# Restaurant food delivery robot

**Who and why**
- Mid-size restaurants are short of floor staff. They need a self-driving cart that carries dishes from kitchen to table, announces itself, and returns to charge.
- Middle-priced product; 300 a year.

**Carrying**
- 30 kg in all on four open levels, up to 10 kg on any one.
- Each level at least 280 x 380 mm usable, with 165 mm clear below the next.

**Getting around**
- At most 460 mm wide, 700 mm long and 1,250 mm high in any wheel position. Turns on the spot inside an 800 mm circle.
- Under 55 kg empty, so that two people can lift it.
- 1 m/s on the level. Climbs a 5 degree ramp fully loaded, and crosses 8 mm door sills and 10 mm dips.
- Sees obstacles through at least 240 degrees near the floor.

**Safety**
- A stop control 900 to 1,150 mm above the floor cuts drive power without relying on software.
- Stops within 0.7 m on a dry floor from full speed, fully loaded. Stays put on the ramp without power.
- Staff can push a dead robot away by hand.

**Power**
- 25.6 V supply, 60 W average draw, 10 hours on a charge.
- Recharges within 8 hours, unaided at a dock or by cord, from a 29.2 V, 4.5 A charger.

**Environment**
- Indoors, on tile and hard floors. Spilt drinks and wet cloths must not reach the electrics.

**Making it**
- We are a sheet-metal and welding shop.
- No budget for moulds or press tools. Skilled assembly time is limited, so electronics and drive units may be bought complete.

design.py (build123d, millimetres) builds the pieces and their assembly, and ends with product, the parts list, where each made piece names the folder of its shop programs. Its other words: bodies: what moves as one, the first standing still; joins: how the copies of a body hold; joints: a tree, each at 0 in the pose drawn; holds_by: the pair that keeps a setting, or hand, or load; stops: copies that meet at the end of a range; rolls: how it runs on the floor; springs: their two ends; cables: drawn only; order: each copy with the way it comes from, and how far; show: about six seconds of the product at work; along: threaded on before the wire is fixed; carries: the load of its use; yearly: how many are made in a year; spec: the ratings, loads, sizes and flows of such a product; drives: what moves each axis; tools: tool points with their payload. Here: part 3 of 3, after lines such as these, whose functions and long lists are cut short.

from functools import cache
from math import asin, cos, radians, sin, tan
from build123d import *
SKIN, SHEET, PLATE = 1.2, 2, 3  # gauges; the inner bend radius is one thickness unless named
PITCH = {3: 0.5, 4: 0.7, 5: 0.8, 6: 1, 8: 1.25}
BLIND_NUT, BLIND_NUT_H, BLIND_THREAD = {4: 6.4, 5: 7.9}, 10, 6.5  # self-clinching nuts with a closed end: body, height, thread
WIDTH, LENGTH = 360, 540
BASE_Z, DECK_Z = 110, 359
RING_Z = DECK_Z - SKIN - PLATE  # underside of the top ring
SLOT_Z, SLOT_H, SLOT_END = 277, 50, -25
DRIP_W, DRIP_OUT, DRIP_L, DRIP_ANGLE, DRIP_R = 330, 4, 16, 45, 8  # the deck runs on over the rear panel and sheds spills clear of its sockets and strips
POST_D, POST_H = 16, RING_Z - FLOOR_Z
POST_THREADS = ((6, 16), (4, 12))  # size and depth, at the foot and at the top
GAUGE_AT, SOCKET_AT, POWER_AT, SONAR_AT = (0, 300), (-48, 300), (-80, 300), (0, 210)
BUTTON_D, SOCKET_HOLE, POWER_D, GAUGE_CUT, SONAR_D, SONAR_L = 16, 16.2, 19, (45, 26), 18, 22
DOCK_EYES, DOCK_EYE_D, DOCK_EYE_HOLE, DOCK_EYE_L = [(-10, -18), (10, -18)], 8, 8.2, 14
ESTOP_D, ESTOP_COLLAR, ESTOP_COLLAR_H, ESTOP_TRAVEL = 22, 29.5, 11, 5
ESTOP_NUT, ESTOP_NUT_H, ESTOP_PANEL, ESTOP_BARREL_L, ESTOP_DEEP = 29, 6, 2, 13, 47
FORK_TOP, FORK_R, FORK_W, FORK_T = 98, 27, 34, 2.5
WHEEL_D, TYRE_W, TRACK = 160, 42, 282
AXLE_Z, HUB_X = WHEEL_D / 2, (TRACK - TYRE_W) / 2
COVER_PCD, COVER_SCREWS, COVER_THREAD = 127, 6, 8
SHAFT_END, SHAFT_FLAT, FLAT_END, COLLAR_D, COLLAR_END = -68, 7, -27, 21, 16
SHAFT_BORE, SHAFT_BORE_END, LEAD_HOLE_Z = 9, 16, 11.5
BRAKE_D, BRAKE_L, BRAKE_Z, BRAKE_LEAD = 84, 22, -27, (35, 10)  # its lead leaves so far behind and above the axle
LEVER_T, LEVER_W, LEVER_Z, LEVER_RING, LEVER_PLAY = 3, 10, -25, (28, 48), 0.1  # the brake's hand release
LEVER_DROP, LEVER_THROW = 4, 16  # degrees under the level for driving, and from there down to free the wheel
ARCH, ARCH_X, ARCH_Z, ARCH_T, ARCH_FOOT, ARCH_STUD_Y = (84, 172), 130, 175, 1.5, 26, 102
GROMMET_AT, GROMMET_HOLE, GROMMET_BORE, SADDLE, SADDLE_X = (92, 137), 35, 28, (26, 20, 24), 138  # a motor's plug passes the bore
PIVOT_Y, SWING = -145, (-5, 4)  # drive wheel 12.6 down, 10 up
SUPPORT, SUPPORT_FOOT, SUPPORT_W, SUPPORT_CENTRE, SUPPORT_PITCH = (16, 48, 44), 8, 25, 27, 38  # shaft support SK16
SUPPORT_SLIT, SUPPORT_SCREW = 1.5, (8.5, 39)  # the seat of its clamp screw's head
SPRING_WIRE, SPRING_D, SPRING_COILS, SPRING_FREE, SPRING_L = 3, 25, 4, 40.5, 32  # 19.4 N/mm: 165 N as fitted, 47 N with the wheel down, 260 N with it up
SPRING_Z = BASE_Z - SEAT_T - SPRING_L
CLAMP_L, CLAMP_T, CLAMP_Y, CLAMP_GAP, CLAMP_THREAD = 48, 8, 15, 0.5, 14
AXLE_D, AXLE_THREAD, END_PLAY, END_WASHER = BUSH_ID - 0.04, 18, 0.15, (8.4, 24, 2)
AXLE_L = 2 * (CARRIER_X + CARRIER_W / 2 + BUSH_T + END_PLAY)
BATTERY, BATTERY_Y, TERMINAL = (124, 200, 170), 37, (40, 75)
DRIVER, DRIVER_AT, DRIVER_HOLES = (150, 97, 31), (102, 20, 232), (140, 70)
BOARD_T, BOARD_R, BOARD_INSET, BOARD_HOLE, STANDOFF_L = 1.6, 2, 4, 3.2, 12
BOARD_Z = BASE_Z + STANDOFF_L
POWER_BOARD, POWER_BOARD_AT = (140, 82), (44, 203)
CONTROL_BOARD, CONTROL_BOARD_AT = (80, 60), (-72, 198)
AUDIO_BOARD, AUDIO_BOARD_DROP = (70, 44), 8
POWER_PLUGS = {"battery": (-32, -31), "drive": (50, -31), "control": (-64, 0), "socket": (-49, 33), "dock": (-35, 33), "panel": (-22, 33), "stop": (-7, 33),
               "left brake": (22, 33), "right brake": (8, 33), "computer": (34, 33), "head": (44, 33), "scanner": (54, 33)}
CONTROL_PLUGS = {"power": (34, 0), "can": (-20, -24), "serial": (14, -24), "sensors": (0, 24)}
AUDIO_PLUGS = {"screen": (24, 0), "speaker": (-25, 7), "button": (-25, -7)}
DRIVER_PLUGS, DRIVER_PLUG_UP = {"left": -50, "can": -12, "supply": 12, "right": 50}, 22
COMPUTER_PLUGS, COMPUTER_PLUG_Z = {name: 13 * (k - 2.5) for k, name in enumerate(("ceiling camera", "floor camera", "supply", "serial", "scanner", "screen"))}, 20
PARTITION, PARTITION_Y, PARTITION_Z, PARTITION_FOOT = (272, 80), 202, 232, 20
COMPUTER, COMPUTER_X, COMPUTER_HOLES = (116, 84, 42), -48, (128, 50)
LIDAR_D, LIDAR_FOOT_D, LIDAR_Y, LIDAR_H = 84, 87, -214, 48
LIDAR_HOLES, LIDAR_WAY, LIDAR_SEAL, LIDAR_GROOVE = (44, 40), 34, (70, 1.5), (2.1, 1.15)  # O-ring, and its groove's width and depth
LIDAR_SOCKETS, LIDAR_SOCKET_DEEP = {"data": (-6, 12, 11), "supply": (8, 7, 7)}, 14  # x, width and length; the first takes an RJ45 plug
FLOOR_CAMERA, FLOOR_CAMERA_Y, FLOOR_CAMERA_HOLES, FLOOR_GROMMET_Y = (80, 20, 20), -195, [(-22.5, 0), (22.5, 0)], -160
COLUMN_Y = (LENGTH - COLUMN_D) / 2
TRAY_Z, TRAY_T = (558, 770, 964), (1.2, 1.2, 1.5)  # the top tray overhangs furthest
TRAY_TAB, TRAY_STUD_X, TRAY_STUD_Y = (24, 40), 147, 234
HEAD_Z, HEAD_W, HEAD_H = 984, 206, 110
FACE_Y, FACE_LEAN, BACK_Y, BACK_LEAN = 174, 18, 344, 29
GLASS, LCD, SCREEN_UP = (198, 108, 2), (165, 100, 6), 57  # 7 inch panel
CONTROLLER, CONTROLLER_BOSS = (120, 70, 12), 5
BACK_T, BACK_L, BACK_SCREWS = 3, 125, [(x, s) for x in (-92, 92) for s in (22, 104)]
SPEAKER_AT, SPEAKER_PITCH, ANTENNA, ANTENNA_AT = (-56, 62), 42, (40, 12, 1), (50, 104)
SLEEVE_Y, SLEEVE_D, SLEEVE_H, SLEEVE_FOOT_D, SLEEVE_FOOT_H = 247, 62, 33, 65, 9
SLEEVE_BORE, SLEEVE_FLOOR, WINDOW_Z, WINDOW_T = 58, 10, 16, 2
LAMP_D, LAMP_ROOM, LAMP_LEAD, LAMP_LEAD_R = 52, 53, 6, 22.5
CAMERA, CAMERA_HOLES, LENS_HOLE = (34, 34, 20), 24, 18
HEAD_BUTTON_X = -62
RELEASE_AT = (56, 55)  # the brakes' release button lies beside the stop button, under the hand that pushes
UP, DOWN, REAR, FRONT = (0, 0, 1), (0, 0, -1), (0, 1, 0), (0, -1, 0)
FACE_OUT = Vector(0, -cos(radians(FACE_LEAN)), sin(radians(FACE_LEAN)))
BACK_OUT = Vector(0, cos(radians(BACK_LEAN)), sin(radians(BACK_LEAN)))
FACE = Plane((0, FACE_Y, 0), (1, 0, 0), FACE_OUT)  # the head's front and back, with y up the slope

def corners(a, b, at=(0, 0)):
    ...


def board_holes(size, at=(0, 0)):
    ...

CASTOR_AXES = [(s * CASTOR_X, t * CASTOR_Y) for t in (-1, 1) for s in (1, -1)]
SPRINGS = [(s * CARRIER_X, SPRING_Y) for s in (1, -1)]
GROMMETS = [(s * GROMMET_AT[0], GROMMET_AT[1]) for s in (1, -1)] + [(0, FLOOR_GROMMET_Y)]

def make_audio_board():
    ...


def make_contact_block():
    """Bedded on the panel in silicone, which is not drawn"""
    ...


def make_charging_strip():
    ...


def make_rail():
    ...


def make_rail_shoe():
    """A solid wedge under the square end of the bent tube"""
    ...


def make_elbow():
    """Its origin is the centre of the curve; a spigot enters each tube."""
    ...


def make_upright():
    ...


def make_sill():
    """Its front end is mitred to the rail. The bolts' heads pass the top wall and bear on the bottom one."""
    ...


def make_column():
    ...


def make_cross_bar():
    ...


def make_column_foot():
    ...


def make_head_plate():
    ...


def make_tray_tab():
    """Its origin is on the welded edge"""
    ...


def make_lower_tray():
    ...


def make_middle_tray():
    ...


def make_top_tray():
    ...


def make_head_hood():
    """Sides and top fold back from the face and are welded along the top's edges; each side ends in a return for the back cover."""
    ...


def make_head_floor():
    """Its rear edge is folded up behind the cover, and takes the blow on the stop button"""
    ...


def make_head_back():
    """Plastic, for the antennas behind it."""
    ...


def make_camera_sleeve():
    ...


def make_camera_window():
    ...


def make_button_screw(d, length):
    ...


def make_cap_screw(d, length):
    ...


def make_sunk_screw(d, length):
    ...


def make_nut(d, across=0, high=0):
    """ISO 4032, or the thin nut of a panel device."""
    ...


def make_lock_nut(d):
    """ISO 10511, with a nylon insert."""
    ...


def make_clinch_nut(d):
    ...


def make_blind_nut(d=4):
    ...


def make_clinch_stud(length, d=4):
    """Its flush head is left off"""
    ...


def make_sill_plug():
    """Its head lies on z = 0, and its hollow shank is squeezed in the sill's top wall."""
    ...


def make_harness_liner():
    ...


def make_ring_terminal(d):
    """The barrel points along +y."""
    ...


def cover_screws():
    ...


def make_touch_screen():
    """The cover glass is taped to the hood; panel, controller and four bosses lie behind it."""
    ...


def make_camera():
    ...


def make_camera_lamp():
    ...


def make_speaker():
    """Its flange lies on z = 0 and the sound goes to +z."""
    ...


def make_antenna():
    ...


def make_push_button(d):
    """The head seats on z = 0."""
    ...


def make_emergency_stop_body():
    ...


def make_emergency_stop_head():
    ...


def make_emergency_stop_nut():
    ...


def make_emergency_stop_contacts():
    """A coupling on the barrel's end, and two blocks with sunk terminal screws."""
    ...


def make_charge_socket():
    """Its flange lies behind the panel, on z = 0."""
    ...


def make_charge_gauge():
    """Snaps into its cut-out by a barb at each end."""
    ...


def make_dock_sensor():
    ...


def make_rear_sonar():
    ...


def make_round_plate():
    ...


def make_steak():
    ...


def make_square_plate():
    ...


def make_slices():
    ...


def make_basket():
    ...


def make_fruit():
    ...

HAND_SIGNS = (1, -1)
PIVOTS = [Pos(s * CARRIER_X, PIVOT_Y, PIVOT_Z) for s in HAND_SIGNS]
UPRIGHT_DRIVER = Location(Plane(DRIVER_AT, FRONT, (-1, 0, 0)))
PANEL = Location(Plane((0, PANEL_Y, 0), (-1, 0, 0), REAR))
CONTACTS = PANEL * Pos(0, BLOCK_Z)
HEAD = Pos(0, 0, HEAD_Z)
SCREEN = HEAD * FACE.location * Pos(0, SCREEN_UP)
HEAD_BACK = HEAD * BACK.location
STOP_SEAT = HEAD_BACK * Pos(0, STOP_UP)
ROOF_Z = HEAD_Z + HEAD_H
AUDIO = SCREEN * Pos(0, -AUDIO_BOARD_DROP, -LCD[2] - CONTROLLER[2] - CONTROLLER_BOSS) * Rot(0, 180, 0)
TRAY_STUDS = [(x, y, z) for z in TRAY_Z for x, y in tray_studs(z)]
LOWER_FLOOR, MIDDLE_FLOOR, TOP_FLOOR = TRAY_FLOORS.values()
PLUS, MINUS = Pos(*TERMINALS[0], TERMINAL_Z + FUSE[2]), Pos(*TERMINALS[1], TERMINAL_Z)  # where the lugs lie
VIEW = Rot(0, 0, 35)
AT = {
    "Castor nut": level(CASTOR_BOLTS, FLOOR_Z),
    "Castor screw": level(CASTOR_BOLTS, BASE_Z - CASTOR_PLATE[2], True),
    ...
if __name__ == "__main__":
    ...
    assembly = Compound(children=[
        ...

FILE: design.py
        *[at * make_button_screw(4, 6) for at in AT["Panel screw"]],  # Panel screw
        CONTACTS * make_contact_block(),  # Contact block-1
        *[at * make_clinch_nut(4) for at in AT["Block nut"]],  # Block nut
        *[at * make_sunk_screw(4, 12) for at in AT["Block screw"]],  # Block screw
        *[at * make_charging_strip() for at in AT["Charging strip"]],  # Charging strip
        *[at * make_clinch_stud(18) for at in AT["Strip stud"]],  # Strip stud
        *[at * make_nut(4) for at in AT["Strip nut"]],  # Strip nut
        *[at * make_ring_terminal(4) for at in AT["Strip lug"]],  # Strip lug
        *[at * make_nut(4) for at in AT["Lug nut"]],  # Lug nut
        *[at * make_dock_sensor() for at in AT["Dock sensor"]],  # Dock sensor
        *[at * make_nut(DOCK_EYE_D, 11, 3) for at in AT["Dock sensor nut"]],  # Dock sensor nut
        PANEL * Pos(SONAR_AT) * make_rear_sonar(),  # Rear sonar-1
        PANEL * Pos(*SONAR_AT, -SKIN - 4) * make_nut(SONAR_D, 24, 4),  # Rear sonar nut-1
        PANEL * Pos(POWER_AT) * make_push_button(POWER_D),  # Power button-1
        PANEL * Pos(*POWER_AT, -SKIN - 3) * make_nut(POWER_D, 22, 3),  # Power button nut-1
        PANEL * Pos(*SOCKET_AT, -SKIN) * make_charge_socket(),  # Charge socket-1
        PANEL * Pos(SOCKET_AT) * make_nut(16, 18, 2),  # Charge socket nut-1
        PANEL * Pos(GAUGE_AT) * make_charge_gauge(),  # Charge gauge-1
        *[at * make_rail() for at in AT["Rail"]],  # Rail
        *[at * make_rail_shoe() for at in AT["Rail shoe"]],  # Rail shoe
        *[at * make_elbow() for at in AT["Elbow"]],  # Elbow
        *[at * make_upright() for at in AT["Upright"]],  # Upright
        *[at * make_sill() for at in AT["Sill"]],  # Sill
        *[at * make_cross_bar() for at in AT["Cross bar"]],  # Cross bar
        Pos(0, COLUMN_Y, DECK_Z + SHEET) * make_column(),  # Column-1
        Pos(0, COLUMN_Y, DECK_Z) * make_column_foot(),  # Column foot-1
        *[at * make_harness_liner() for at in AT["Harness liner"]],  # Harness liner
        HEAD * make_head_plate(),  # Head plate-1
        *[at * make_tray_tab() for at in AT["Tray tab"]],  # Tray tab
        *[at * make_cap_screw(5, 10) for at in AT["Sill screw"]],  # Sill screw
        *[at * make_sill_plug() for at in AT["Sill plug"]],  # Sill plug
        *[at * make_button_screw(4, 10) for at in AT["Foot screw"]],  # Foot screw
        *[at * make_blind_nut() for at in AT["Foot nut"]],  # Foot nut
        Pos(0, 0, TRAY_Z[0]) * make_lower_tray(),  # Lower tray-1
        Pos(0, 0, TRAY_Z[1]) * make_middle_tray(),  # Middle tray-1
        Pos(0, 0, TRAY_Z[2]) * make_top_tray(),  # Top tray-1
        *[at * make_clinch_stud(10) for at in AT["Tray stud"]],  # Tray stud
        *[at * make_lock_nut(4) for at in AT["Tray nut"]],  # Tray nut
        HEAD * make_head_hood(),  # Head hood-1
        HEAD * make_head_floor(),  # Head floor-1
        *[at * make_clinch_nut(4) for at in AT["Head nut"]],  # Head nut
        *[at * make_button_screw(4, 8) for at in AT["Head screw"]],  # Head screw
        SCREEN * make_touch_screen(),  # Touch screen-1
        AUDIO * make_audio_board(),  # Audio board-1
        *[at * make_button_screw(3, 6) for at in AT["Audio screw"]],  # Audio screw
        Pos(0, SLEEVE_Y, ROOF_Z - SKIN) * make_camera(),  # Ceiling camera-1
        Pos(0, SLEEVE_Y, ROOF_Z) * make_camera_sleeve(),  # Camera sleeve-1
        *[at * make_cap_screw(3, 30) for at in AT["Camera screw"]],  # Camera screw
        Pos(0, SLEEVE_Y, ROOF_Z + SLEEVE_FLOOR) * make_camera_lamp(),  # Camera lamp-1
        Pos(0, SLEEVE_Y, ROOF_Z + WINDOW_Z) * make_camera_window(),  # Camera window-1
        Pos(HEAD_BUTTON_X, SLEEVE_Y, ROOF_Z) * make_push_button(BUTTON_D),  # Head button-1
        Pos(HEAD_BUTTON_X, SLEEVE_Y, ROOF_Z - SKIN - 3) * make_nut(BUTTON_D, 19, 3),  # Head button nut-1
        STOP_SEAT * make_emergency_stop_body(),  # Stop button-1
        STOP_SEAT * make_emergency_stop_head(),  # Stop mushroom-1
        STOP_SEAT * make_emergency_stop_nut(),  # Stop button nut-1
        STOP_SEAT * Rot(0, 0, 90) * make_emergency_stop_contacts(),  # Stop contacts-1
        HEAD_BACK * make_head_back(),  # Head back-1
        *[at * make_clinch_nut(3) for at in AT["Back nut"]],  # Back nut
        *[at * make_button_screw(3, 8) for at in AT["Back screw"]],  # Back screw
        HEAD_BACK * Pos(*RELEASE_AT, BACK_T) * make_push_button(BUTTON_D),  # Release button-1
        HEAD_BACK * Pos(*RELEASE_AT, -3) * make_nut(BUTTON_D, 19, 3),  # Release button nut-1
        HEAD_BACK * Pos(SPEAKER_AT) * make_speaker(),  # Speaker-1
        *[at * make_button_screw(3, 10) for at in AT["Speaker screw"]],  # Speaker screw
        *[at * make_lock_nut(3) for at in AT["Speaker nut"]],  # Speaker nut
        *[at * make_antenna() for at in AT["Antenna"]],  # Antenna
        Pos(12, 16, TOP_FLOOR) * make_round_plate(),  # Round plate-1
        Pos(12, 16, TOP_FLOOR + 4) * VIEW * make_steak(),  # Steak-1
        Pos(10, -4, MIDDLE_FLOOR) * make_square_plate(),  # Square plate-1
        Pos(-2, -12, MIDDLE_FLOOR + 4) * Rot(0, 0, -10) * make_slices(),  # Slices-1
        Pos(-8, -5, LOWER_FLOOR) * make_basket(),  # Basket-1
        Pos(-8, -5, LOWER_FLOOR + 5) * VIEW * make_fruit(),  # Fruit-1
    ])


def each(name, side=None, parts=2):
    """The names of a piece's copies; with side, those of one side (or of one of several parts)."""
    names = [f"{name}-{k + 1}" for k in range(len(AT[name]))]
    return names if side is None else names[side * len(names) // parts:(side + 1) * len(names) // parts]


def joined(many, one, how):
    return [[name, one, how] for name in many]


def paired(first, second, how):
    """Each copy of the first piece with its copy of the second."""
    return [[name, each(second)[k * len(AT[second]) // len(AT[first])], how] for k, name in enumerate(each(first))]


def made(name, material, finish, **more):
    return {name: {"folder": name.lower().replace(" ", "_"), "material": material, "finish": finish, **more}}


def threads(d, depth, points, z=0, way=-1, male=False, pitch=None):
    return [{"male": male, "d": d, "pitch": pitch or PITCH[d], "from": [x, y, z], "to": [x, y, z + way * depth]} for x, y in points]


def unit(what, finish, material, grams, **more):
    return {"bought": what, "finish": finish, "material": material, "grams": grams, **more}


def put(names, way=None, travel=30, **more):
    names = [names] if isinstance(names, str) else names
    return {"put": names, **({"from": list(way), "travel": travel} if way else {}), **more}


def group(name, *steps):
    return {"group": name, "steps": list(steps)}


WHITE, BLACK, ZINC = "#f4f5f5 paint", "#1d1d1f paint", "zinc steel"
SOFT_STEEL, STEEL, ALUMINIUM = "steel DC01", "mild steel S235", "aluminium 6061-T6"
CASTOR = "swivel castor, top plate 92 x 64, 68 x 28 polyurethane, 60 kg"
MOTOR = "hub servo motor 160 x 42 with tyre proven to reach a friction of 0.4 on wet tile, 24 V 150 W, 4 N m at 6.3 A, 12 N m at 19 A, with Hall sensors, 4096-line encoder, thermistor and spring-applied 4 N m brake 24 V 8 W with latching hand release and its microswitch"
STOP = "emergency stop button 22 mm, 40 mm head, twist release, 2 NC"
POWER = "latching stainless switch, 19 mm barrel, 5 A, IP65"
SOCKET = "two-pin charging socket, 16 mm barrel, 7 A"
EYE = "infrared receiver 38 kHz, 8 mm barrel, 5 V"
SONAR = "ultrasonic range sensor 40 kHz, 18 mm barrel, 5 V"
CALL = "momentary stainless switch, 16 mm barrel, 3 A"
HANDS, CASTOR_NAMES = ("left", "right"), ("front left", "front right", "rear left", "rear right")
TRAYS = ("Lower tray-1", "Middle tray-1", "Top tray-1")
DISHES = (("Basket", "Fruit"), ("Square plate", "Slices"), ("Round plate", "Steak"))
ORIGIN = [(0, 0)]
STANDARD = {  # screws in clamps, axle, posts, sills and under the chassis are set with threadlocker, which is not drawn
    "ISO7380 M3x6": ("Board screw", "Audio screw"), "ISO7380 M3x8": ("Scanner screw", "Back screw"), "ISO7380 M3x10": ("Speaker screw",), "ISO7380 M4x6": ("Panel screw",),
    "ISO7380 M4x8": ("Driver screw", "Bracket screw", "Computer screw", "Floor camera screw", "Hatch screw", "Head screw"), "ISO7380 M4x10": ("Strap screw", "Shell screw", "Foot screw"),
    "ISO7380 M4x16": ("Seat screw",), "ISO7380 M5x8": ("Housing screw",), "ISO7380 M8x16": ("Axle screw",),
    "ISO7380 M6x10": ("Minus screw",), "ISO7380 M6x12": ("Castor screw",), "ISO7380 M6x16": ("Post foot screw",), "ISO7380 M6x20": ("Plus screw",),
    "ISO4762 M3x30": ("Camera screw",), "ISO4762 M4x20": ("Support screw",), "ISO4762 M5x10": ("Sill screw",), "ISO4762 M6x20": ("Clamp screw",), "ISO10642 M4x12": ("Post top screw", "Block screw"),
    "ISO4032 M4": ("Strip nut", "Lug nut"), "ISO10511 M3": ("Speaker nut",), "ISO10511 M4": ("Partition nut", "Arch nut", "Tray nut"), "ISO7040 M5": ("Support nut",),
    "CLINCH M3": ("Back nut",), "CLINCH M5": ("Housing nut",), "CLINCH M6": ("Castor nut",),
    "CLINCH M4": ("Panel nut", "Block nut", "Head nut", "Strap nut", "Seat nut", "Driver nut", "Computer nut", "Shell nut"),
    "STANDOFF M3x12": ("Board standoff",), "STUD M4x10": ("Tray stud",), "STUD M4x12": ("Partition stud", "Arch stud"), "STUD M4x18": ("Strip stud",), "STUD M5x20": ("Support stud",),
    "ORING 70x1.5": ("Scanner seal",),
}
MOTOR_FIXED = ("Hub shaft", "Stator", "Wheel brake", "Bearing inner ring")
MOTOR_TURNING = ("Rotor cup", "Magnet ring", "Hub cover", "Cover screw", "Tyre", "Bearing outer ring")
BRIGHT = ("Panel screw", "Block screw", "Foot screw", "Head screw", "Plus screw", "Minus screw")


def castor(k):
    return [f"Castor {part}-{k + 1}" for part in ("plate", "fork", "wheel")]


def arm(k):
    """The steps that build one arm aside."""
    return group(f"{HANDS[k]} arm", put(f"Wheel carrier-{k + 1}"), *[put(bush, (s, 0, 0)) for bush, s in zip(each("Pivot bush", k), HAND_SIGNS)], put(each("Bump pad", k), UP))


def arm_on_axle(k):
    n, out = k + 1, (HAND_SIGNS[k], 0, 0)
    return [put(f"@{HANDS[k]} arm", out, 60), put(f"Axle washer-{n}", out), put(f"Axle screw-{n}", out), put(f"Wheel spring-{n}", UP, 40)]


def drive_unit(k):
    """Steps that fit a housing and clamp its motor in from below."""
    n = k + 1
    return [put(f"Wheel housing-{n}", DOWN, 120), put(each("Housing screw", k), DOWN, 80),
            put([copy for name in (*MOTOR_FIXED, "Brake lever", *MOTOR_TURNING) for copy in each(name, k)], DOWN, 140), put(f"Clamp plate-{n}", DOWN), put(each("Clamp screw", k), DOWN)]

def side_frame(k):
    n, inward = k + 1, (2 * k - 1, 0, 0)
    tabs = [name for name, (x, _, _) in zip(each("Tray tab"), TRAY_STUDS) if (x < 0) == k]
    return group(f"{HANDS[k]} frame", put(f"Rail-{n}"), put(f"Rail shoe-{n}", DOWN), put(f"Elbow-{n}", REAR), put(f"Upright-{n}", DOWN), put(f"Sill-{n}", DOWN, 40), put(tabs, inward))


def cable(d, colour, *path, shift=(0, 0, 0), bend=4, carried=0, on="chassis"):
    """A cable along straights through the corners, with a bend of so many diameters at each. Its first points may ride on a wheel carrier."""
    path = [Vector(p) + Vector(shift) for p in path]
    ways = [(b - a).normalized() for a, b in zip(path, path[1:])]
    halves = [0, *(tan(radians(a.get_angle(b)) / 2) for a, b in zip(ways, ways[1:])), 0]
    fits = [(b - a).length * 0.96 / max(p + q, 0.01) for a, b, p, q in zip(path, path[1:], halves, halves[1:])]
    marks = [(path[0], ways[0])]
    for k in range(1, len(ways)):
        back = halves[k] * min(bend * d, fits[k - 1], fits[k])
        marks += [(path[k] - ways[k - 1] * back, ways[k - 1]), (path[k] + ways[k] * back, ways[k])]
    marks.append((path[-1], ways[-1]))
    return {"d": d, "finish": f"{colour} rubber", "through": [[on if k < carried else "chassis", list(at), list(way)] for k, (at, way) in enumerate(marks)]}


def plug(name, z=BOARD_Z + BOARD_T):
    """A point on, or above, a socket of the power board or the control board."""
    (x, y), (dx, dy) = (POWER_BOARD_AT, POWER_PLUGS[name]) if name in POWER_PLUGS else (CONTROL_BOARD_AT, CONTROL_PLUGS[name])
    return (x + dx, y + dy, z)


def spot(frame, *point):
    return tuple((frame * Pos(*point)).position)


def to_driver(name, lane):
    """The last corners of a cable that comes down on a socket of the driver from the height lane."""
    x, y, z = spot(UPRIGHT_DRIVER, DRIVER_PLUGS[name], DRIVER[1] / 2, DRIVER_PLUG_UP)
    return [(x, y, lane), (x, y, z)]


def motor_leads(k):
    """The motor's cable leaves its hollow shaft and loops under the chassis; the brake's lead joins it in the grommet."""
    s, (x, y), hand = HAND_SIGNS[k], GROMMETS[k], HANDS[k]
    lead, lane, socket = (BRAKE_LEAD[0], AXLE_Z + BRAKE_LEAD[1]), 312 + 8 * k, f"{hand} brake"
    rides = dict(bend=3.1, on=f"{hand} carrier")
    return [cable(8, "black", (s * (HUB_X + SHAFT_BORE_END), 0, AXLE_Z), (s * 24, 0, AXLE_Z), (s * 24, 110, AXLE_Z), (x, y, AXLE_Z), (x, y, lane), *to_driver(hand, lane), carried=3, **rides),
            cable(4, "grey", (s * (HUB_X + BRAKE_Z), *lead), (s * 70, *lead), (s * 70, 110, 92), (x + s * 8, y, 92), (x + s * 8, y, 158), (x + s * 16, 190, 158), plug(socket, 158), plug(socket), carried=3, **rides)]


def over_the_arch(dx, z):
    """Corners of a cable from the nose, through the saddle."""
    return [(SADDLE_X + dx, -100, ARCH_Z + z), (SADDLE_X + dx, 95, ARCH_Z + z), (112 + dx, 158, ARCH_Z + z)]


def from_scanner(name, z):
    """Down from a socket in the scanner's foot."""
    x = LIDAR_SOCKETS[name][0]
    return [(x, LIDAR_Y, SLOT_Z + LIDAR_SOCKET_DEEP), (x, LIDAR_Y, z)]


def from_panel(at, deep, lane, name, d=3):
    """From the back of a panel device, down the partition's cable way, to the power board."""
    x, y, z = spot(PANEL, *at, -deep)
    return cable(d, "black", (x, y, z), (x, lane[1], z), *([(*lane, z)] if x != lane[0] else []), (*lane, 195), plug(name, 160), plug(name))


def to_computer(name, x):
    """The last corners of a cable that comes to a socket of the computer."""
    y, z = PARTITION_Y + COMPUTER_PLUGS[name], PARTITION_Z + COMPUTER_PLUG_Z
    return [(x, y, z), (COMPUTER_X + COMPUTER[0] / 2 - 2, y, z)]


def up_to_computer(name, x, z):
    """From under the partition, up its cable way."""
    return [(x, PARTITION_Y + COMPUTER_PLUGS[name], z), *to_computer(name, x)]


def computer_to_column(name, x):
    return [*to_computer(name, x)[::-1], (x, PARTITION_Y + COMPUTER_PLUGS[name], RING_Z - 18)]


def power_to_column(name, x):
    """From the power board, up behind the partition."""
    return [plug(name), plug(name, 180), (x, 250, 215), (x, 250, RING_Z - 18)]


def up_the_column(x):
    return [(x, COLUMN_Y, RING_Z - 18), (x, COLUMN_Y, HEAD_Z + 22)]


def to_screen(x, y=0, lead=25):
    back = -LCD[2] - CONTROLLER[2]
    return [spot(SCREEN, x, y, back - lead), spot(SCREEN, x, y, back)]


def to_audio(name, lead=16):
    return [spot(AUDIO, *AUDIO_PLUGS[name], BOARD_T + lead), spot(AUDIO, *AUDIO_PLUGS[name], BOARD_T)]


LUG_ENDS = [spot(at, 0, 20, 3) for at in (PLUS, MINUS)]
STOP_BACK = spot(STOP_SEAT, 4, 0, -ESTOP_DEEP)
LAMP_LEAD_Y, CAMERA_Z = SLEEVE_Y + LAMP_LEAD_R, ROOF_Z - SKIN - CAMERA[2]

# Supply rails
#   25.6 V battery, 30 A terminal fuse, 4 mm2 leads -> power board.
#   25.6 V drive, 12.6 A at the motors' rating and 38 A at most, for 3 s: 40 A relays K1 and K2 in series -> 4 mm2 leads -> motor driver.
#   25.6 V logic, 2.5 A behind a 5 A fuse and the power button (2 x 0.5 mm2) -> charge gauge, both converters, and by one five-core cable the stop button and the release button.
#   25.6 V run, 0.9 A, behind both closed contacts of the stop button and the switches of both brake levers -> the coils of K1 and K2, and both brakes. Any of them drops all four without the controller.
#   12 V 5 A, converter U1, 2.8 A drawn -> computer with both cameras (1.8 A), scanner (0.3 A), touch screen (0.7 A), whose 5 V outlet feeds the audio board and the head button.
#   5 V 1 A, converter U2, 0.2 A drawn from the logic rail -> control board, dock sensors, rear sonar and the brakes' gate driver. The ceiling camera feeds its lamp, the driver feeds encoders and Hall sensors.
#   29.2 V 4.5 A charge: socket (2 x 0.75 mm2) and strips each through a diode -> 7.5 A fuse -> battery. Pins and strips are dead without a charger; the controller senses both, and doesn't drive while the cord is in.
# Motors: left on the driver's channel 1, right on channel 2, each by one sleeved cable of three 1.5 mm2 phases and a screened sensor lead (Hall sensors, encoder, thermistor). There is no fan.
# Brakes: each has a four-core lead to the power board (coil, lever's switch), and holds when that is dead. One 4 A MOSFET switches both coils, 0.8 A.
#   Together they give 100 N: 0.5 m to a stop from full speed with 30 kg aboard, and a hold on 7 degrees.
#   Holding the release button on the head frees them, to push the robot by hand. A dead robot is freed by the red lever behind each wheel housing, and can't drive until both are up again.
# Start, and after each stop: a touch on the screen. The controller sees both relays open, closes K1, lets the driver charge through 22 ohm, and then closes K2 and frees the brakes.
# Signals: control board -> driver (CAN), computer (serial), power board (relays, brakes, six voltages), dock sensors, rear sonar; computer -> scanner, touch screen (Ethernet), cameras (USB).
# A cable of several cores is drawn as one, without its plugs and without the spare length that lets rear panel, driver and head come off
CABLES = [
    *[cable(4, colour, end, (end[0], 151, end[2]), (x, 151, end[2] - 40), (x, 151, 200), (x, plug("battery")[1], 165), (x, *plug("battery")[1:]))
      for colour, end, x in zip(("red", "black"), LUG_ENDS, (plug("battery")[0] + 3.6, plug("battery")[0] - 3.6))],
    *[cable(4, colour, plug("drive"), plug("drive", 170), (plug("drive")[0], 184, 212), (plug("drive")[0], 184, 334), *to_driver("supply", 334), shift=(dx, 0, 0)) for colour, dx in (("red", -3.6), ("black", 3.6))],
    *motor_leads(0), *motor_leads(1),
    cable(3.5, "grey", plug("can"), plug("can", 186), (80, 180, 186), (80, 180, 325), *to_driver("can", 325)),
    cable(4.5, "grey", plug("control"), plug("control", 150), (-10, 203, 172), (-48, 198, 172), plug("power", 150), plug("power"), bend=3.1),
    cable(3, "grey", plug("serial"), plug("serial", 178), *up_to_computer("serial", 50, 178)),
    cable(3, "black", plug("computer"), plug("computer", 165), *up_to_computer("supply", 66, 200)),
    cable(4, "blue", *from_scanner("data", 235), *over_the_arch(-5, 16), *up_to_computer("scanner", 72, ARCH_Z + 16)),
    cable(3, "black", *from_scanner("supply", 220), *over_the_arch(-5, 8), plug("scanner", ARCH_Z + 8), plug("scanner")),
    cable(4, "black", (0, FLOOR_CAMERA_Y + FLOOR_CAMERA[1] / 2, 100), (0, FLOOR_GROMMET_Y, 100), (0, FLOOR_GROMMET_Y, ARCH_Z + 12), *over_the_arch(3, 12), *up_to_computer("floor camera", 58, ARCH_Z + 12), bend=3.1),
    from_panel(POWER_AT, 37, (-POWER_AT[0], 210), "panel", 5), from_panel(GAUGE_AT, 19, (62, 213), "panel"), from_panel(SOCKET_AT, SKIN + 12, (-SOCKET_AT[0], 215), "socket", 5),
    *[cable(2.6, colour, spot(at, 0, 20, 3), (plug("dock")[0] + dx, *spot(at, 0, 20, 3)[1:]), (plug("dock")[0] + dx, plug("dock")[1], spot(at, 0, 20, 3)[2]), tuple(Vector(plug("dock")) + Vector(dx, 0)))
      for colour, at, dx in zip(("red", "black"), AT["Strip lug"], (-2, 2))],
    *[cable(2, "grey", spot(at, 0, 0, -DOCK_EYE_L), spot(at, 0, 0, -24), (plug("sensors")[0], 244, 148), plug("sensors", 148), plug("sensors")) for at in AT["Dock sensor"]],
    cable(3, "grey", spot(PANEL, *SONAR_AT, -SONAR_L), (0, plug("sensors")[1], SONAR_AT[1]), plug("sensors", SONAR_AT[1]), plug("sensors")),
    cable(3, "black", *power_to_column("head", 36), *up_the_column(-11), *to_screen(-48)),
    cable(4.5, "yellow", *power_to_column("stop", 28), up_the_column(STOP_BACK[0])[0], (STOP_BACK[0], COLUMN_Y, STOP_BACK[2] - (STOP_BACK[1] - COLUMN_Y) * tan(radians(BACK_LEAN))), STOP_BACK, bend=3.1),
    cable(2.5, "yellow", *[spot(HEAD_BACK, *RELEASE_AT, z) for z in (BACK_T - 37, -56)], *[spot(STOP_SEAT, 12, 5, z) for z in (-56, -ESTOP_DEEP)], bend=3.1),
    cable(4, "blue", *computer_to_column("screen", 36), *up_the_column(10), *to_screen(48)),
    cable(3, "black", *computer_to_column("ceiling camera", 30), up_the_column(3)[0], (3, COLUMN_Y, CAMERA_Z)),
    cable(2, "black", (0, LAMP_LEAD_Y, ROOF_Z + SLEEVE_FLOOR), (0, LAMP_LEAD_Y, CAMERA_Z - 14), (0, SLEEVE_Y + 5, CAMERA_Z - 14), (0, SLEEVE_Y + 5, CAMERA_Z)),
    cable(2.5, "grey", *to_screen(-48, -20, 30)[::-1], *to_audio("screen", 23.4)),
    *[cable(1.4, colour, *to_audio("speaker")[::-1], *[spot(HEAD_BACK * Pos(SPEAKER_AT), x, 0, z) for x, z in ((30, -40), (30, -17), (14, -17))], shift=FACE.y_dir * up) for colour, up in (("red", 1.25), ("black", -1.25))],
    cable(2, "black", *to_audio("button")[::-1], (HEAD_BUTTON_X, SLEEVE_Y, ROOF_Z - 62), (HEAD_BUTTON_X, SLEEVE_Y, ROOF_Z - 37)),
    *[cable(1.2, "black", spot(at, 0, 0, -ANTENNA[2]), spot(at, 0, 0, -12), (at.position.X * 1.7, 262, HEAD_Z + 80), (at.position.X * 1.6, 234, HEAD_Z + 70), *to_screen(at.position.X, 24, 10)) for at in AT["Antenna"]],
]


product = {
    "name": "Meal delivery robot",
    "yearly": 300,
    "pieces": {
        **made("Chassis plate", STEEL, BLACK),
        **made("Post", ALUMINIUM, "aluminium", threads=threads(*POST_THREADS[0], ORIGIN, 0, 1) + threads(*POST_THREADS[1], ORIGIN, POST_H)),
        **made("Battery cradle", SOFT_STEEL, BLACK),
        **made("Battery strap", STEEL, BLACK),
        **made("Strap pad", "foam", "black foam"),
        **made("Partition", "aluminium 5052-H32", "aluminium"),
        **made("Driver bracket", "aluminium 5052-H32", "aluminium"),
        **made("Power board", "FR4", "green plastic"),
        **made("Control board", "FR4", "green plastic"),
        **made("Audio board", "FR4", "green plastic"),
        **made("Shell wrap", SOFT_STEEL, WHITE),
        **made("Shell brow", SOFT_STEEL, WHITE),
        **made("Deck", SOFT_STEEL, WHITE),
        **made("Top ring", STEEL, WHITE),
        **made("Deck rib", SOFT_STEEL, WHITE),
        **made("Slot ceiling", SOFT_STEEL, WHITE),
        **made("Slot floor", SOFT_STEEL, WHITE),
        **made("Slot wall", SOFT_STEEL, WHITE),
        **made("Shell tab", STEEL, WHITE),
        **made("Hatch", SOFT_STEEL, WHITE),
        **made("Hatch rib", SOFT_STEEL, WHITE),
        **made("Rear panel", SOFT_STEEL, WHITE),
        **made("Contact block", "acetal (POM)", "white plastic"),
        **made("Charging strip", "brass C260", "brass"),
        **made("Wheel housing", SOFT_STEEL, BLACK),
        **made("Wheel arch", "aluminium 5052-H32", "aluminium"),
        **made("Pivot axle", "hardened shaft steel", "blackened steel", threads=threads(8, AXLE_THREAD, ORIGIN, 0, 1) + threads(8, AXLE_THREAD, ORIGIN, AXLE_L)),
        **made("Bump pad", "rubber NR", "black rubber"),
        **made("Wheel carrier", ALUMINIUM, BLACK, threads=threads(6, CLAMP_THREAD, [(0, -CLAMP_Y), (0, CLAMP_Y)], CLAMP_GAP - SHAFT_FLAT, 1)),
        **made("Wheel spring", "spring steel", "blackened steel"),
        **made("Clamp plate", STEEL, ZINC),
        **{k: v for name in ("Rail", "Rail shoe", "Elbow", "Upright", "Sill", "Cross bar", "Column", "Head plate", "Head floor", "Tray tab") for k, v in made(name, STEEL, WHITE).items()},
        **{k: v for name in ("Column foot", "Head hood") for k, v in made(name, SOFT_STEEL, WHITE).items()},
        **{k: v for name in ("Lower tray", "Middle tray", "Top tray") for k, v in made(name, "structural steel S355", WHITE).items()},
        **made("Head back", "ABS", "dark grey plastic"),
        **made("Camera sleeve", ALUMINIUM, WHITE, threads=threads(3, SLEEVE_FLOOR, corners(CAMERA_HOLES, CAMERA_HOLES), 0, 1)),
        **made("Camera window", "acrylic", "#2a2a30 plastic"),  # dark, but clear to infrared
        **made("Spring seat", "acetal (POM)", "black plastic"),
        **{name: {"bought": what, **({"finish": ZINC} if name in BRIGHT else {})} for what, names in STANDARD.items() for name in names},
        "Castor plate": unit(CASTOR, BLACK, "steel", 150),
        "Castor fork": unit(CASTOR, BLACK, "steel", 160),
        "Castor wheel": unit(CASTOR, "#262626 plastic", "polyurethane", 80),
        "Hub shaft": unit(MOTOR, "blackened steel", "steel", 150),
        "Stator": unit(MOTOR, "copper", "electrical steel and copper", 1050),
        "Wheel brake": unit(MOTOR, "blackened steel", "steel and copper", 600),
        "Brake lever": unit(MOTOR, "red paint", "steel", 95),
        "Bearing inner ring": unit(MOTOR, "steel", "bearing steel", 14),
        "Bearing outer ring": unit(MOTOR, "steel", "bearing steel", 25),
        "Magnet ring": unit(MOTOR, "nickel", "steel and neodymium", 390),
        "Rotor cup": unit(MOTOR, "aluminium", "aluminium", 500, threads=threads(3, COVER_THREAD, cover_screws(), 0, 1)),
        "Hub cover": unit(MOTOR, "aluminium", "aluminium", 240),
        "Cover screw": unit(MOTOR, "blackened steel", "steel", 0.7),
        "Tyre": unit(MOTOR, "black rubber", "rubber", 270),
        "Axle support": unit("shaft support SK16, clamping, centre height 27", BLACK, "aluminium", 40,
                             threads=[{"male": False, "d": 4, "pitch": PITCH[4], "from": [0, -SUPPORT_SLIT / 2, SUPPORT_SCREW[1]], "to": [0, -SUPPORT_W / 2, SUPPORT_SCREW[1]]}]),
        "Pivot bush": unit("flanged sintered bush 16 x 22 x 16, flange 28 x 3", "bronze", "sintered bronze", 23.6),
        "Axle washer": unit("large washer ISO7093 M8, 24 x 2", ZINC, "mild steel", 6.2),
        **{name: unit("blind self-clinching nut M4, closed end", ZINC, "steel", 1.8, threads=threads(4, BLIND_THREAD + 0.9, ORIGIN, BLIND_THREAD)) for name in ("Hatch nut", "Foot nut", "Bracket nut")},
        "Sill nut": unit("blind self-clinching nut M5, closed end", ZINC, "steel", 2.9, threads=threads(5, BLIND_THREAD + 0.9, ORIGIN, BLIND_THREAD)),
        "Sill plug": unit("silicone sealing plug for a 10 mm hole, head 13, 1.5 mm panel", "light grey rubber", "silicone", 0.5),
        "Hatch gasket": unit("self-adhesive closed-cell EPDM foam strip 6 x 3, 1130 long", "black foam", "foam", 3),
        "Grommet": unit("open grommet 35 / 28, groove 3", "black rubber", "rubber", 3.5),
        "Harness liner": unit("nylon grommet strip, 90 long", "black plastic", "PA6", 0.7),
        "Partition liner": unit("nylon grommet strip, 240 long", "black plastic", "PA6", 2),
        "Cable saddle": unit("self-adhesive nylon wire saddle 22 x 20", "white plastic", "PA6", 2),
        "Battery": unit("LiFePO4 battery pack 25.6 V 25 Ah, with 50 A protection board and thermistor", "#2b62b8 plastic", "ABS", 6000, threads=threads(6, 12, [(s * TERMINAL[0], TERMINAL[1]) for s in (1, -1)], BATTERY[2] + 3)),
        "Battery fuse": unit("bolt-on battery terminal fuse 30 A 58 V", "red plastic", "ceramic and tinned copper", 18),
        "Fuse cap": unit("insulating cap for a battery terminal fuse", "red rubber", "rubber", 3),
        "Fuse insulator": unit("insulating shoulder washer for M6", "brown plastic", "phenolic laminate", 0.7),
        "Plus lug": unit("ring lug for an M8 stud, 4 mm2", "tin", "tinned copper", 3),
        "Minus lug": unit("ring lug for an M6 stud, 4 mm2", "tin", "tinned copper", 2),
        "Strip lug": unit("ring lug for an M4 stud, 1.5 mm2", "tin", "tinned copper", 1),
        "Motor driver": unit("two-channel hub servo driver 24 V, 15 A a channel, 30 A peak, CAN", "black paint", "aluminium", 430),
        "Computer": unit("fanless navigation computer 12 V 15 W", "dark grey paint", "aluminium", 550),
        "Laser scanner": unit("scanning lidar 905 nm, 25 m, 270 degrees, 12 V 3 W, with sockets in its foot", "#1b1b1d plastic", "PC", 280, threads=threads(3, 8, corners(*LIDAR_HOLES), 0, 1)),
        "Touch screen": unit("7 inch touch display 1024 x 600 with controller and Wi-Fi, 12 V 6 W", "#bfe3ee plastic", "glass", 330,
                             threads=threads(3, 7, board_holes(AUDIO_BOARD, (0, -AUDIO_BOARD_DROP)), -LCD[2] - CONTROLLER[2] - CONTROLLER_BOSS, 1)),
        "Ceiling camera": unit("infrared USB camera 5 V 1 W", "black plastic", "aluminium", 45),
        "Camera lamp": unit("ring lamp 52 x 18 of twelve infrared LEDs 850 nm, 5 V 1.5 W", "black plastic", "aluminium", 9),
        "Floor camera": unit("USB depth camera 80 x 20 x 20, 0.2 to 2.5 m, 5 V 1.5 W", "black paint", "aluminium", 45, threads=threads(4, 7, FLOOR_CAMERA_HOLES)),
        "Rear sonar": unit(SONAR, "black plastic", "PBT", 10, threads=threads(SONAR_D, SONAR_L, ORIGIN, male=True, pitch=1)),
        "Rear sonar nut": unit(SONAR, "black plastic", "PBT", 1.3, threads=threads(SONAR_D, 4, ORIGIN, 4, pitch=1)),
        "Speaker": unit("square speaker 52 mm, 8 ohm 3 W", ZINC, "steel", 105),
        "Antenna": unit("self-adhesive Wi-Fi antenna 40 x 12", "black plastic", "FR4", 2),
        "Dock sensor": unit(EYE, "#2a2a30 plastic", "PC", 2, threads=threads(DOCK_EYE_D, DOCK_EYE_L, ORIGIN, male=True, pitch=0.75)),
        "Dock sensor nut": unit(EYE, "nickel", "brass", 1.4, threads=threads(DOCK_EYE_D, 3, ORIGIN, 3, pitch=0.75)),
        "Charge gauge": unit("snap-in battery gauge 48 x 29, 24 V, splash-proof front", "black plastic", "ABS", 20),
        "Stop button": unit(STOP, "black plastic", "PA6", 14, threads=threads(ESTOP_D, ESTOP_BARREL_L, ORIGIN, male=True, pitch=1.5)),
        "Stop mushroom": unit(STOP, "red plastic", "PA6", 14),
        "Stop button nut": unit(STOP, "grey plastic", "PA6", 4, threads=threads(ESTOP_D, ESTOP_NUT_H, ORIGIN, -ESTOP_PANEL, pitch=1.5)),
        "Stop contacts": unit(STOP, "grey plastic", "PA6", 28),
        "Power button": unit(POWER, "stainless steel", "stainless steel 304", 25, threads=threads(POWER_D, 16, ORIGIN, male=True, pitch=1)),
        "Power button nut": unit(POWER, "nickel", "brass", 4, threads=threads(POWER_D, 3, ORIGIN, 3, pitch=1)),
        "Charge socket": unit(SOCKET, "nickel", "zinc", 12, threads=threads(16, 11.5, ORIGIN, 0, 1, True, 1)),
        "Charge socket nut": unit(SOCKET, "nickel", "brass", 1.4, threads=threads(16, 2, ORIGIN, 2, pitch=1)),
        **{name: unit(CALL, "stainless steel", "stainless steel 304", 18, threads=threads(BUTTON_D, 16, ORIGIN, male=True, pitch=1)) for name in ("Head button", "Release button")},
        **{name: unit(CALL, "nickel", "brass", 3, threads=threads(BUTTON_D, 3, ORIGIN, 3, pitch=1)) for name in ("Head button nut", "Release button nut")},
        "Round plate": unit("dinner plate 210", "white plastic", "melamine", 180, prop=True),
        "Steak": unit("steak", "#b3262a plastic", "food", 150, prop=True),
        "Square plate": unit("square plate 190", "white plastic", "melamine", 200, prop=True),
        "Slices": unit("sliced pineapple", "#e6c93c plastic", "food", 230, prop=True),
        "Basket": unit("wire fruit basket 270", "chrome", "steel", 450, prop=True),
        "Fruit": unit("fruit", "#cfae35 plastic", "food", 1300, prop=True),
    },
    "bodies": {
        "chassis": ["Chassis plate-1"],
        **{f"{hand} carrier": [c for name in ("Wheel carrier", "Pivot bush", "Bump pad", "Clamp plate", "Clamp screw", *MOTOR_FIXED) for c in each(name, k)] for k, hand in enumerate(HANDS)},
        **{f"{hand} lever": each("Brake lever", k) for k, hand in enumerate(HANDS)},
        **{f"{hand} wheel": [c for name in MOTOR_TURNING for c in each(name, k)] for k, hand in enumerate(HANDS)},
        **{f"{name} fork": [f"Castor fork-{k + 1}"] for k, name in enumerate(CASTOR_NAMES)},
        **{f"{name} castor": [f"Castor wheel-{k + 1}"] for k, name in enumerate(CASTOR_NAMES)},
    },
    "joins": [
        *joined(each("Castor nut") + each("Housing nut") + each("Seat nut") + each("Strap nut") + each("Board standoff") + each("Partition stud") + each("Arch stud") + each("Support stud"), "Chassis plate-1", "press"),
        *joined(each("Driver nut"), "Driver bracket-1", "press"), *paired("Bracket nut", "Wheel arch", "press"), *joined(each("Computer nut"), "Partition-1", "press"), *paired("Shell nut", "Shell tab", "press"),
        ["Cable saddle-1", "Wheel arch-1", "glue"], ["Partition liner-1", "Partition-1", "glue"], ["Harness liner-1", "Top ring-1", "glue"], ["Harness liner-2", "Head floor-1", "glue"],
        *joined(each("Grommet"), "Chassis plate-1", "snap"), *paired("Sill plug", "Sill", "snap"),
        *joined(each("Axle support"), "Pivot axle-1", "clamp"), *paired("Pivot bush", "Wheel carrier", "press"), *paired("Bump pad", "Wheel carrier", "glue"),
        ["Strap pad-1", "Battery strap-1", "glue"], ["Fuse cap-1", "Battery fuse-1", "press"],
        ["Hatch gasket-1", "Top ring-1", "glue"], *joined(each("Hatch rib"), "Hatch-1", "weld"),
        # Shell: the ring is spot-welded to the deck, the other seams are TIG stitches. Seam sealer closes those of deck and slot floor, and beds the sills and the column's foot
        *joined(["Shell brow-1", "Deck-1", "Top ring-1", "Slot floor-1", *each("Shell tab")], "Shell wrap-1", "weld"),
        *joined(["Deck-1", "Top ring-1", "Slot ceiling-1"], "Shell brow-1", "weld"),
        *joined(["Deck-1", *each("Deck rib")], "Top ring-1", "weld"),
        *joined(["Slot ceiling-1", "Slot floor-1"], "Slot wall-1", "weld"), *joined(each("Deck rib"), "Slot ceiling-1", "weld"),
        *joined(each("Sill nut") + each("Hatch nut") + each("Foot nut"), "Top ring-1", "press"), *joined(each("Panel nut"), "Shell wrap-1", "press"),
        *joined(each("Block nut"), "Rear panel-1", "press"), *paired("Strip stud", "Charging strip", "press"),
        ["Charge gauge-1", "Rear panel-1", "snap"],
        # Frame and head: TIG, ground flush. The corners of trays and hood are welded within one piece, and their edges broken, which is not listed
        *[join for pair in (("Rail shoe", "Rail"), ("Elbow", "Rail"), ("Elbow", "Upright"), ("Sill", "Rail"), ("Sill", "Upright"), ("Cross bar", "Upright")) for join in paired(*pair, "weld")],
        *joined([*each("Cross bar"), "Column foot-1", "Head plate-1"], "Column-1", "weld"),
        *[[name, f"{'Upright' if y == TRAY_STUD_Y else 'Rail'}-{1 + (x < 0)}", "weld"] for name, (x, y, _) in zip(each("Tray tab"), TRAY_STUDS)],
        *[join for k, tray in enumerate(TRAYS) for join in joined(each("Tray stud", k, 3), tray, "press")],
        ["Head floor-1", "Head hood-1", "weld"], *joined(each("Head nut"), "Head floor-1", "press"), *joined(each("Back nut"), "Head hood-1", "press"),
        ["Touch screen-1", "Head hood-1", "glue"], *joined(["Camera lamp-1", "Camera window-1"], "Camera sleeve-1", "glue"), *joined(each("Antenna"), "Head back-1", "glue"),
        *[join for tray, (dish, food) in zip(TRAYS, DISHES) for join in ([f"{dish}-1", tray, "rests"], [f"{food}-1", f"{dish}-1", "rests"])],
    ],
    "joints": [  # the floor keeps the arms in mid-swing; they reach their stops only at sills over 10 mm, or when the robot is lifted
        *[{"name": f"{hand} suspension", "type": "hinge", "on": "chassis", "moves": f"{hand} carrier", "at": list(at.position), "axis": [1, 0, 0], "range": list(SWING)} for hand, at in zip(HANDS, PIVOTS)],
        *[{"name": f"{hand} drive", "type": "hinge", "on": f"{hand} carrier", "moves": f"{hand} wheel", "at": [s * TRACK / 2, 0, AXLE_Z], "axis": [1, 0, 0]} for hand, s in zip(HANDS, (1, -1))],
        *[{"name": f"{hand} release", "type": "hinge", "on": f"{hand} carrier", "moves": f"{hand} lever", "at": [s * (HUB_X + LEVER_Z + LEVER_T / 2), 0, AXLE_Z], "axis": [1, 0, 0], "range": [-LEVER_THROW, 0],
           "holds_by": each("Brake lever", k) + each("Wheel brake", k)} for k, (hand, s) in enumerate(zip(HANDS, HAND_SIGNS))],
        *[{"name": f"{name} swivel", "type": "hinge", "on": "chassis", "moves": f"{name} fork", "at": [x, y, FORK_TOP], "axis": UP} for name, (x, y) in zip(CASTOR_NAMES, CASTOR_AXES)],
        *[{"name": f"{name} roll", "type": "hinge", "on": f"{name} fork", "moves": f"{name} castor", "at": list(at.position), "axis": [1, 0, 0]} for name, at in zip(CASTOR_NAMES, AT["Castor wheel"])],
    ],
    "stops": [
        *[{"joint": f"{hand} suspension", "at": swing, "between": [pad, "Chassis plate-1"]} for k, hand in enumerate(HANDS) for swing, pad in zip(SWING, each("Bump pad", k))],
        *[{"joint": f"{hand} release", "at": end, "between": each("Brake lever", k) + each("Wheel brake", k)} for k, hand in enumerate(HANDS) for end in (-LEVER_THROW, 0)],
    ],
    "springs": [{"copy": name, "from": [f"{hand} carrier", [*p, SPRING_Z]], "to": ["chassis", [*p, SPRING_Z + SPRING_L]]} for name, hand, p in zip(each("Wheel spring"), HANDS, SPRINGS)],
    "drives": [{"joint": f"{hand} drive", "by": [f"Stator-{k + 1}", f"Magnet ring-{k + 1}"], "rated": 4, "peak": 12, "speed": 840, "brake": True} for k, hand in enumerate(HANDS)],
    "rolls": {"along": FRONT, "wheels": [[f"{hand} drive", f"Tyre-{k + 1}"] for k, hand in enumerate(HANDS)] + [[f"{name} roll", f"Castor wheel-{k + 1}"] for k, name in enumerate(CASTOR_NAMES)]},
    "tools": [{"on": name, "at": [0, 0, z], "payload_kg": 7.5} for name, z in zip(("Hatch-1", *TRAYS), (DECK_Z, *TRAY_Z))],  # 30 kg on four levels, 10 kg at most on one
    "carries": [{"on": [tray], "newtons": 100} for tray in TRAYS],
    "cables": CABLES,
    "order": [
        arm(0), arm(1),
        group("suspension", put("Pivot axle-1"), *[put(support, (s, 0, 0), 70) for support, s in zip(each("Axle support"), HAND_SIGNS)], put(each("Support screw"), FRONT), *arm_on_axle(0), *arm_on_axle(1)),
        *[group(f"{hand} arch", put(f"Wheel arch-{k + 1}"), put(each("Bracket nut", k), DOWN, 70)) for k, hand in enumerate(HANDS)],
        group("driver", put("Driver bracket-1"), put(each("Driver nut"), (1, 0, 0)), put("Motor driver-1", (-1, 0, 0)), put(each("Driver screw"), (-1, 0, 0), 40)),
        group("scanner", put("Laser scanner-1"), put("Scanner seal-1", DOWN, 10)),
        group("hatch", put("Hatch-1"), put(each("Hatch rib"), DOWN)),
        group("partition", put("Partition-1"), put(each("Computer nut"), DOWN), put("Partition liner-1", UP)),
        *[group(f"tab {k + 1}", put(tab), put(f"Shell nut-{k + 1}", UP)) for k, tab in enumerate(each("Shell tab"))],
        group("strap", put("Battery strap-1"), put("Strap pad-1", DOWN, 180)),
        group("wrap", put("Shell wrap-1"), put(each("Panel nut"), FRONT, 15)),
        # The top is welded layer by layer from the deck down, so that each seam lies open at its turn
        group("deck", put("Top ring-1"), put(each("Sill nut") + each("Hatch nut") + each("Foot nut"), DOWN), put("Deck-1", UP), put(each("Deck rib"), DOWN), put("Shell brow-1", DOWN, 40),
              put("Slot ceiling-1", DOWN), put("Slot wall-1", DOWN), put("Slot floor-1", DOWN)),
        group("shell", put("@wrap"), put("@deck", UP, 90), *[put(f"@tab {k + 1}", DOWN) for k in range(4)], put("Harness liner-1", DOWN), put("Hatch gasket-1", UP),
              put("@scanner", path=[[0, 0, 1], [0, -110, 0]]), put(each("Scanner screw"), DOWN)),
        *[group(f"strip {k + 1}", put(f"Charging strip-{k + 1}"), put(each("Strip stud", k), REAR)) for k in range(2)],
        group("contacts", put("Contact block-1"), put("@strip 1", REAR), put("@strip 2", REAR), put(each("Strip nut"), FRONT), put(each("Strip lug"), FRONT), put(each("Lug nut"), FRONT), put(each("Dock sensor"), REAR), put(each("Dock sensor nut"), FRONT)),
        group("panel", put("Rear panel-1"), put(each("Block nut"), FRONT), put("@contacts", REAR), put(each("Block screw"), REAR),
              put("Rear sonar-1", REAR), put("Rear sonar nut-1", FRONT),
              put("Power button-1", REAR, 45), put("Power button nut-1", FRONT, 45), put("Charge socket-1", FRONT), put("Charge socket nut-1", REAR), put("Charge gauge-1", REAR)),
        side_frame(0), side_frame(1),
        group("mast", put("Column-1"), put("Column foot-1", DOWN), put("Head plate-1", UP), put(each("Cross bar"), REAR, 90)),
        group("frame", put("@mast"), put("@left frame", (1, 0, 0), 50), put("@right frame", (-1, 0, 0), 50)),
        *[group(f"tray {k + 1}", put(tray), put(each("Tray stud", k, 3), UP)) for k, tray in enumerate(TRAYS)],
        group("head floor", put("Head floor-1"), put(each("Head nut"), UP)),
        group("hood", put("Head hood-1"), put(each("Back nut"), tuple(-BACK_OUT), 10), put("@head floor", DOWN)),
        group("screen", put("Touch screen-1"), put("Audio board-1", tuple(-FACE_OUT)), put(each("Audio screw"), tuple(-FACE_OUT))),
        group("head back", put("Head back-1"), put(["Speaker-1", *each("Antenna")], tuple(-BACK_OUT)), put(each("Speaker screw"), tuple(BACK_OUT)), put(each("Speaker nut"), tuple(-BACK_OUT), 40),
              put("Release button-1", tuple(BACK_OUT), 45), put("Release button nut-1", tuple(-BACK_OUT), 45)),
        # What goes inside the head passes the opening for the screen
        group("head", put("@hood"), put("Harness liner-2", path=[[0, 0, 15], [0, -120, 0]]), put("Camera sleeve-1", UP), put("Ceiling camera-1", path=[[0, 0, -35], [0, -120, 0]]),
              put(each("Camera screw"), path=[[0, 0, -35], [0, -120, 0]]), put("Camera lamp-1", UP), put("Camera window-1", UP),
              put("Head button-1", UP, 45), put("Head button nut-1", path=[[0, 0, -40], [0, -120, 0]]),
              put(["Stop button-1", "Stop mushroom-1"], tuple(BACK_OUT)), put("Stop button nut-1", path=[tuple(BACK_OUT * -14), [0, -150, 0]]), put("Stop contacts-1", path=[tuple(BACK_OUT * -2), [0, -15, 10], [0, -150, 0]]),
              put("@screen", tuple(FACE_OUT), 50), put("@head back", tuple(BACK_OUT), 50), put(each("Back screw"), tuple(BACK_OUT))),
        put("Chassis plate-1"), put(each("Castor nut") + each("Housing nut") + each("Seat nut") + each("Support stud") + each("Grommet"), UP), put(each("Strap nut") + each("Board standoff") + each("Partition stud") + each("Arch stud"), DOWN),
        put(each("Spring seat"), DOWN), put(each("Seat screw"), DOWN),
        # The arms go on hanging, with their springs all but free; the robot's weight presses them when it is set down
        put("@suspension", DOWN, 40), put(each("Support nut"), DOWN), put("Floor camera-1", DOWN), put(each("Floor camera screw"), UP),
        *drive_unit(0), *drive_unit(1),
        *[put(castor(k), DOWN) for k in range(4)], put(each("Castor screw"), DOWN, 120),
        put("@left arch", UP, 70), put("@right arch", UP, 70), put(each("Arch nut"), UP, 70), put("Cable saddle-1", UP),
        put(["Power board-1", "Control board-1"], UP), put(each("Board screw"), UP),
        put("@partition", UP, 40), put(each("Partition nut"), UP), put("Computer-1", UP), put(each("Computer screw"), UP),
        put(each("Post"), UP, 250), put(each("Post foot screw"), DOWN),
        put("@shell", UP, 260), put(each("Post top screw"), UP), put(each("Shell screw"), DOWN),
        put("@panel", path=[[0, DRIP_OUT, 0], [0, 13, -13], [0, 45, 0]]), put(each("Panel screw"), REAR),
        put("@driver", UP, 200), put(each("Bracket screw"), UP, 200),
        put("Battery cradle-1", UP, 260), put("Battery-1", UP, 260), put("@strap", UP, 260), put(each("Strap screw"), UP, 260),
        put("Battery fuse-1", UP, 80), put(["Plus lug-1", "Minus lug-1"], UP, 80), put("Fuse insulator-1", UP, 80), put(["Plus screw-1", "Minus screw-1"], UP, 80), put("Fuse cap-1", UP, 80),
        put("@hatch", UP), put(each("Hatch screw"), UP),
        put("@frame", UP), put(each("Foot screw"), path=[[0, 0, 15], [0, 40, 0]]), *[put(each("Sill screw", k), path=[[0, 0, 45], [s * 40, 0, 0]]) for k, s in enumerate((1, -1))],
        put(each("Sill plug"), UP, 10),
        *[step for k in range(3) for step in (put(f"@tray {k + 1}", path=[[0, 0, 10], [0, -520, 0]]), put(each("Tray nut", k, 3), DOWN, 15))],
        put("@head", UP), put(each("Head screw"), DOWN),
        *[step for dish, food in DISHES for step in (group(f"{food} dish", put(f"{dish}-1"), put(f"{food}-1", UP, 90)), put(f"@{food} dish", path=[[0, 0, 20], [0, -420, 0]]))],
    ],
    "show": [
        {"move": {"rear left swivel": 180, "rear right swivel": -180, "roll": -80}, "seconds": 1},
        {"move": {"roll": -300}, "seconds": 1},
        {"move": {"front left swivel": 180, "front right swivel": -180, "rear left swivel": 0, "rear right swivel": 0, "roll": -220}, "seconds": 1},
        {"move": {"roll": 900}, "seconds": 3},
    ],
    "spec": {
        "size": [WIDTH, None, ROOF_Z + SLEEVE_H],
        "grams": 43000,
        "volts": 25.6, "watts": 60, "run_hours": 10,
    },
}
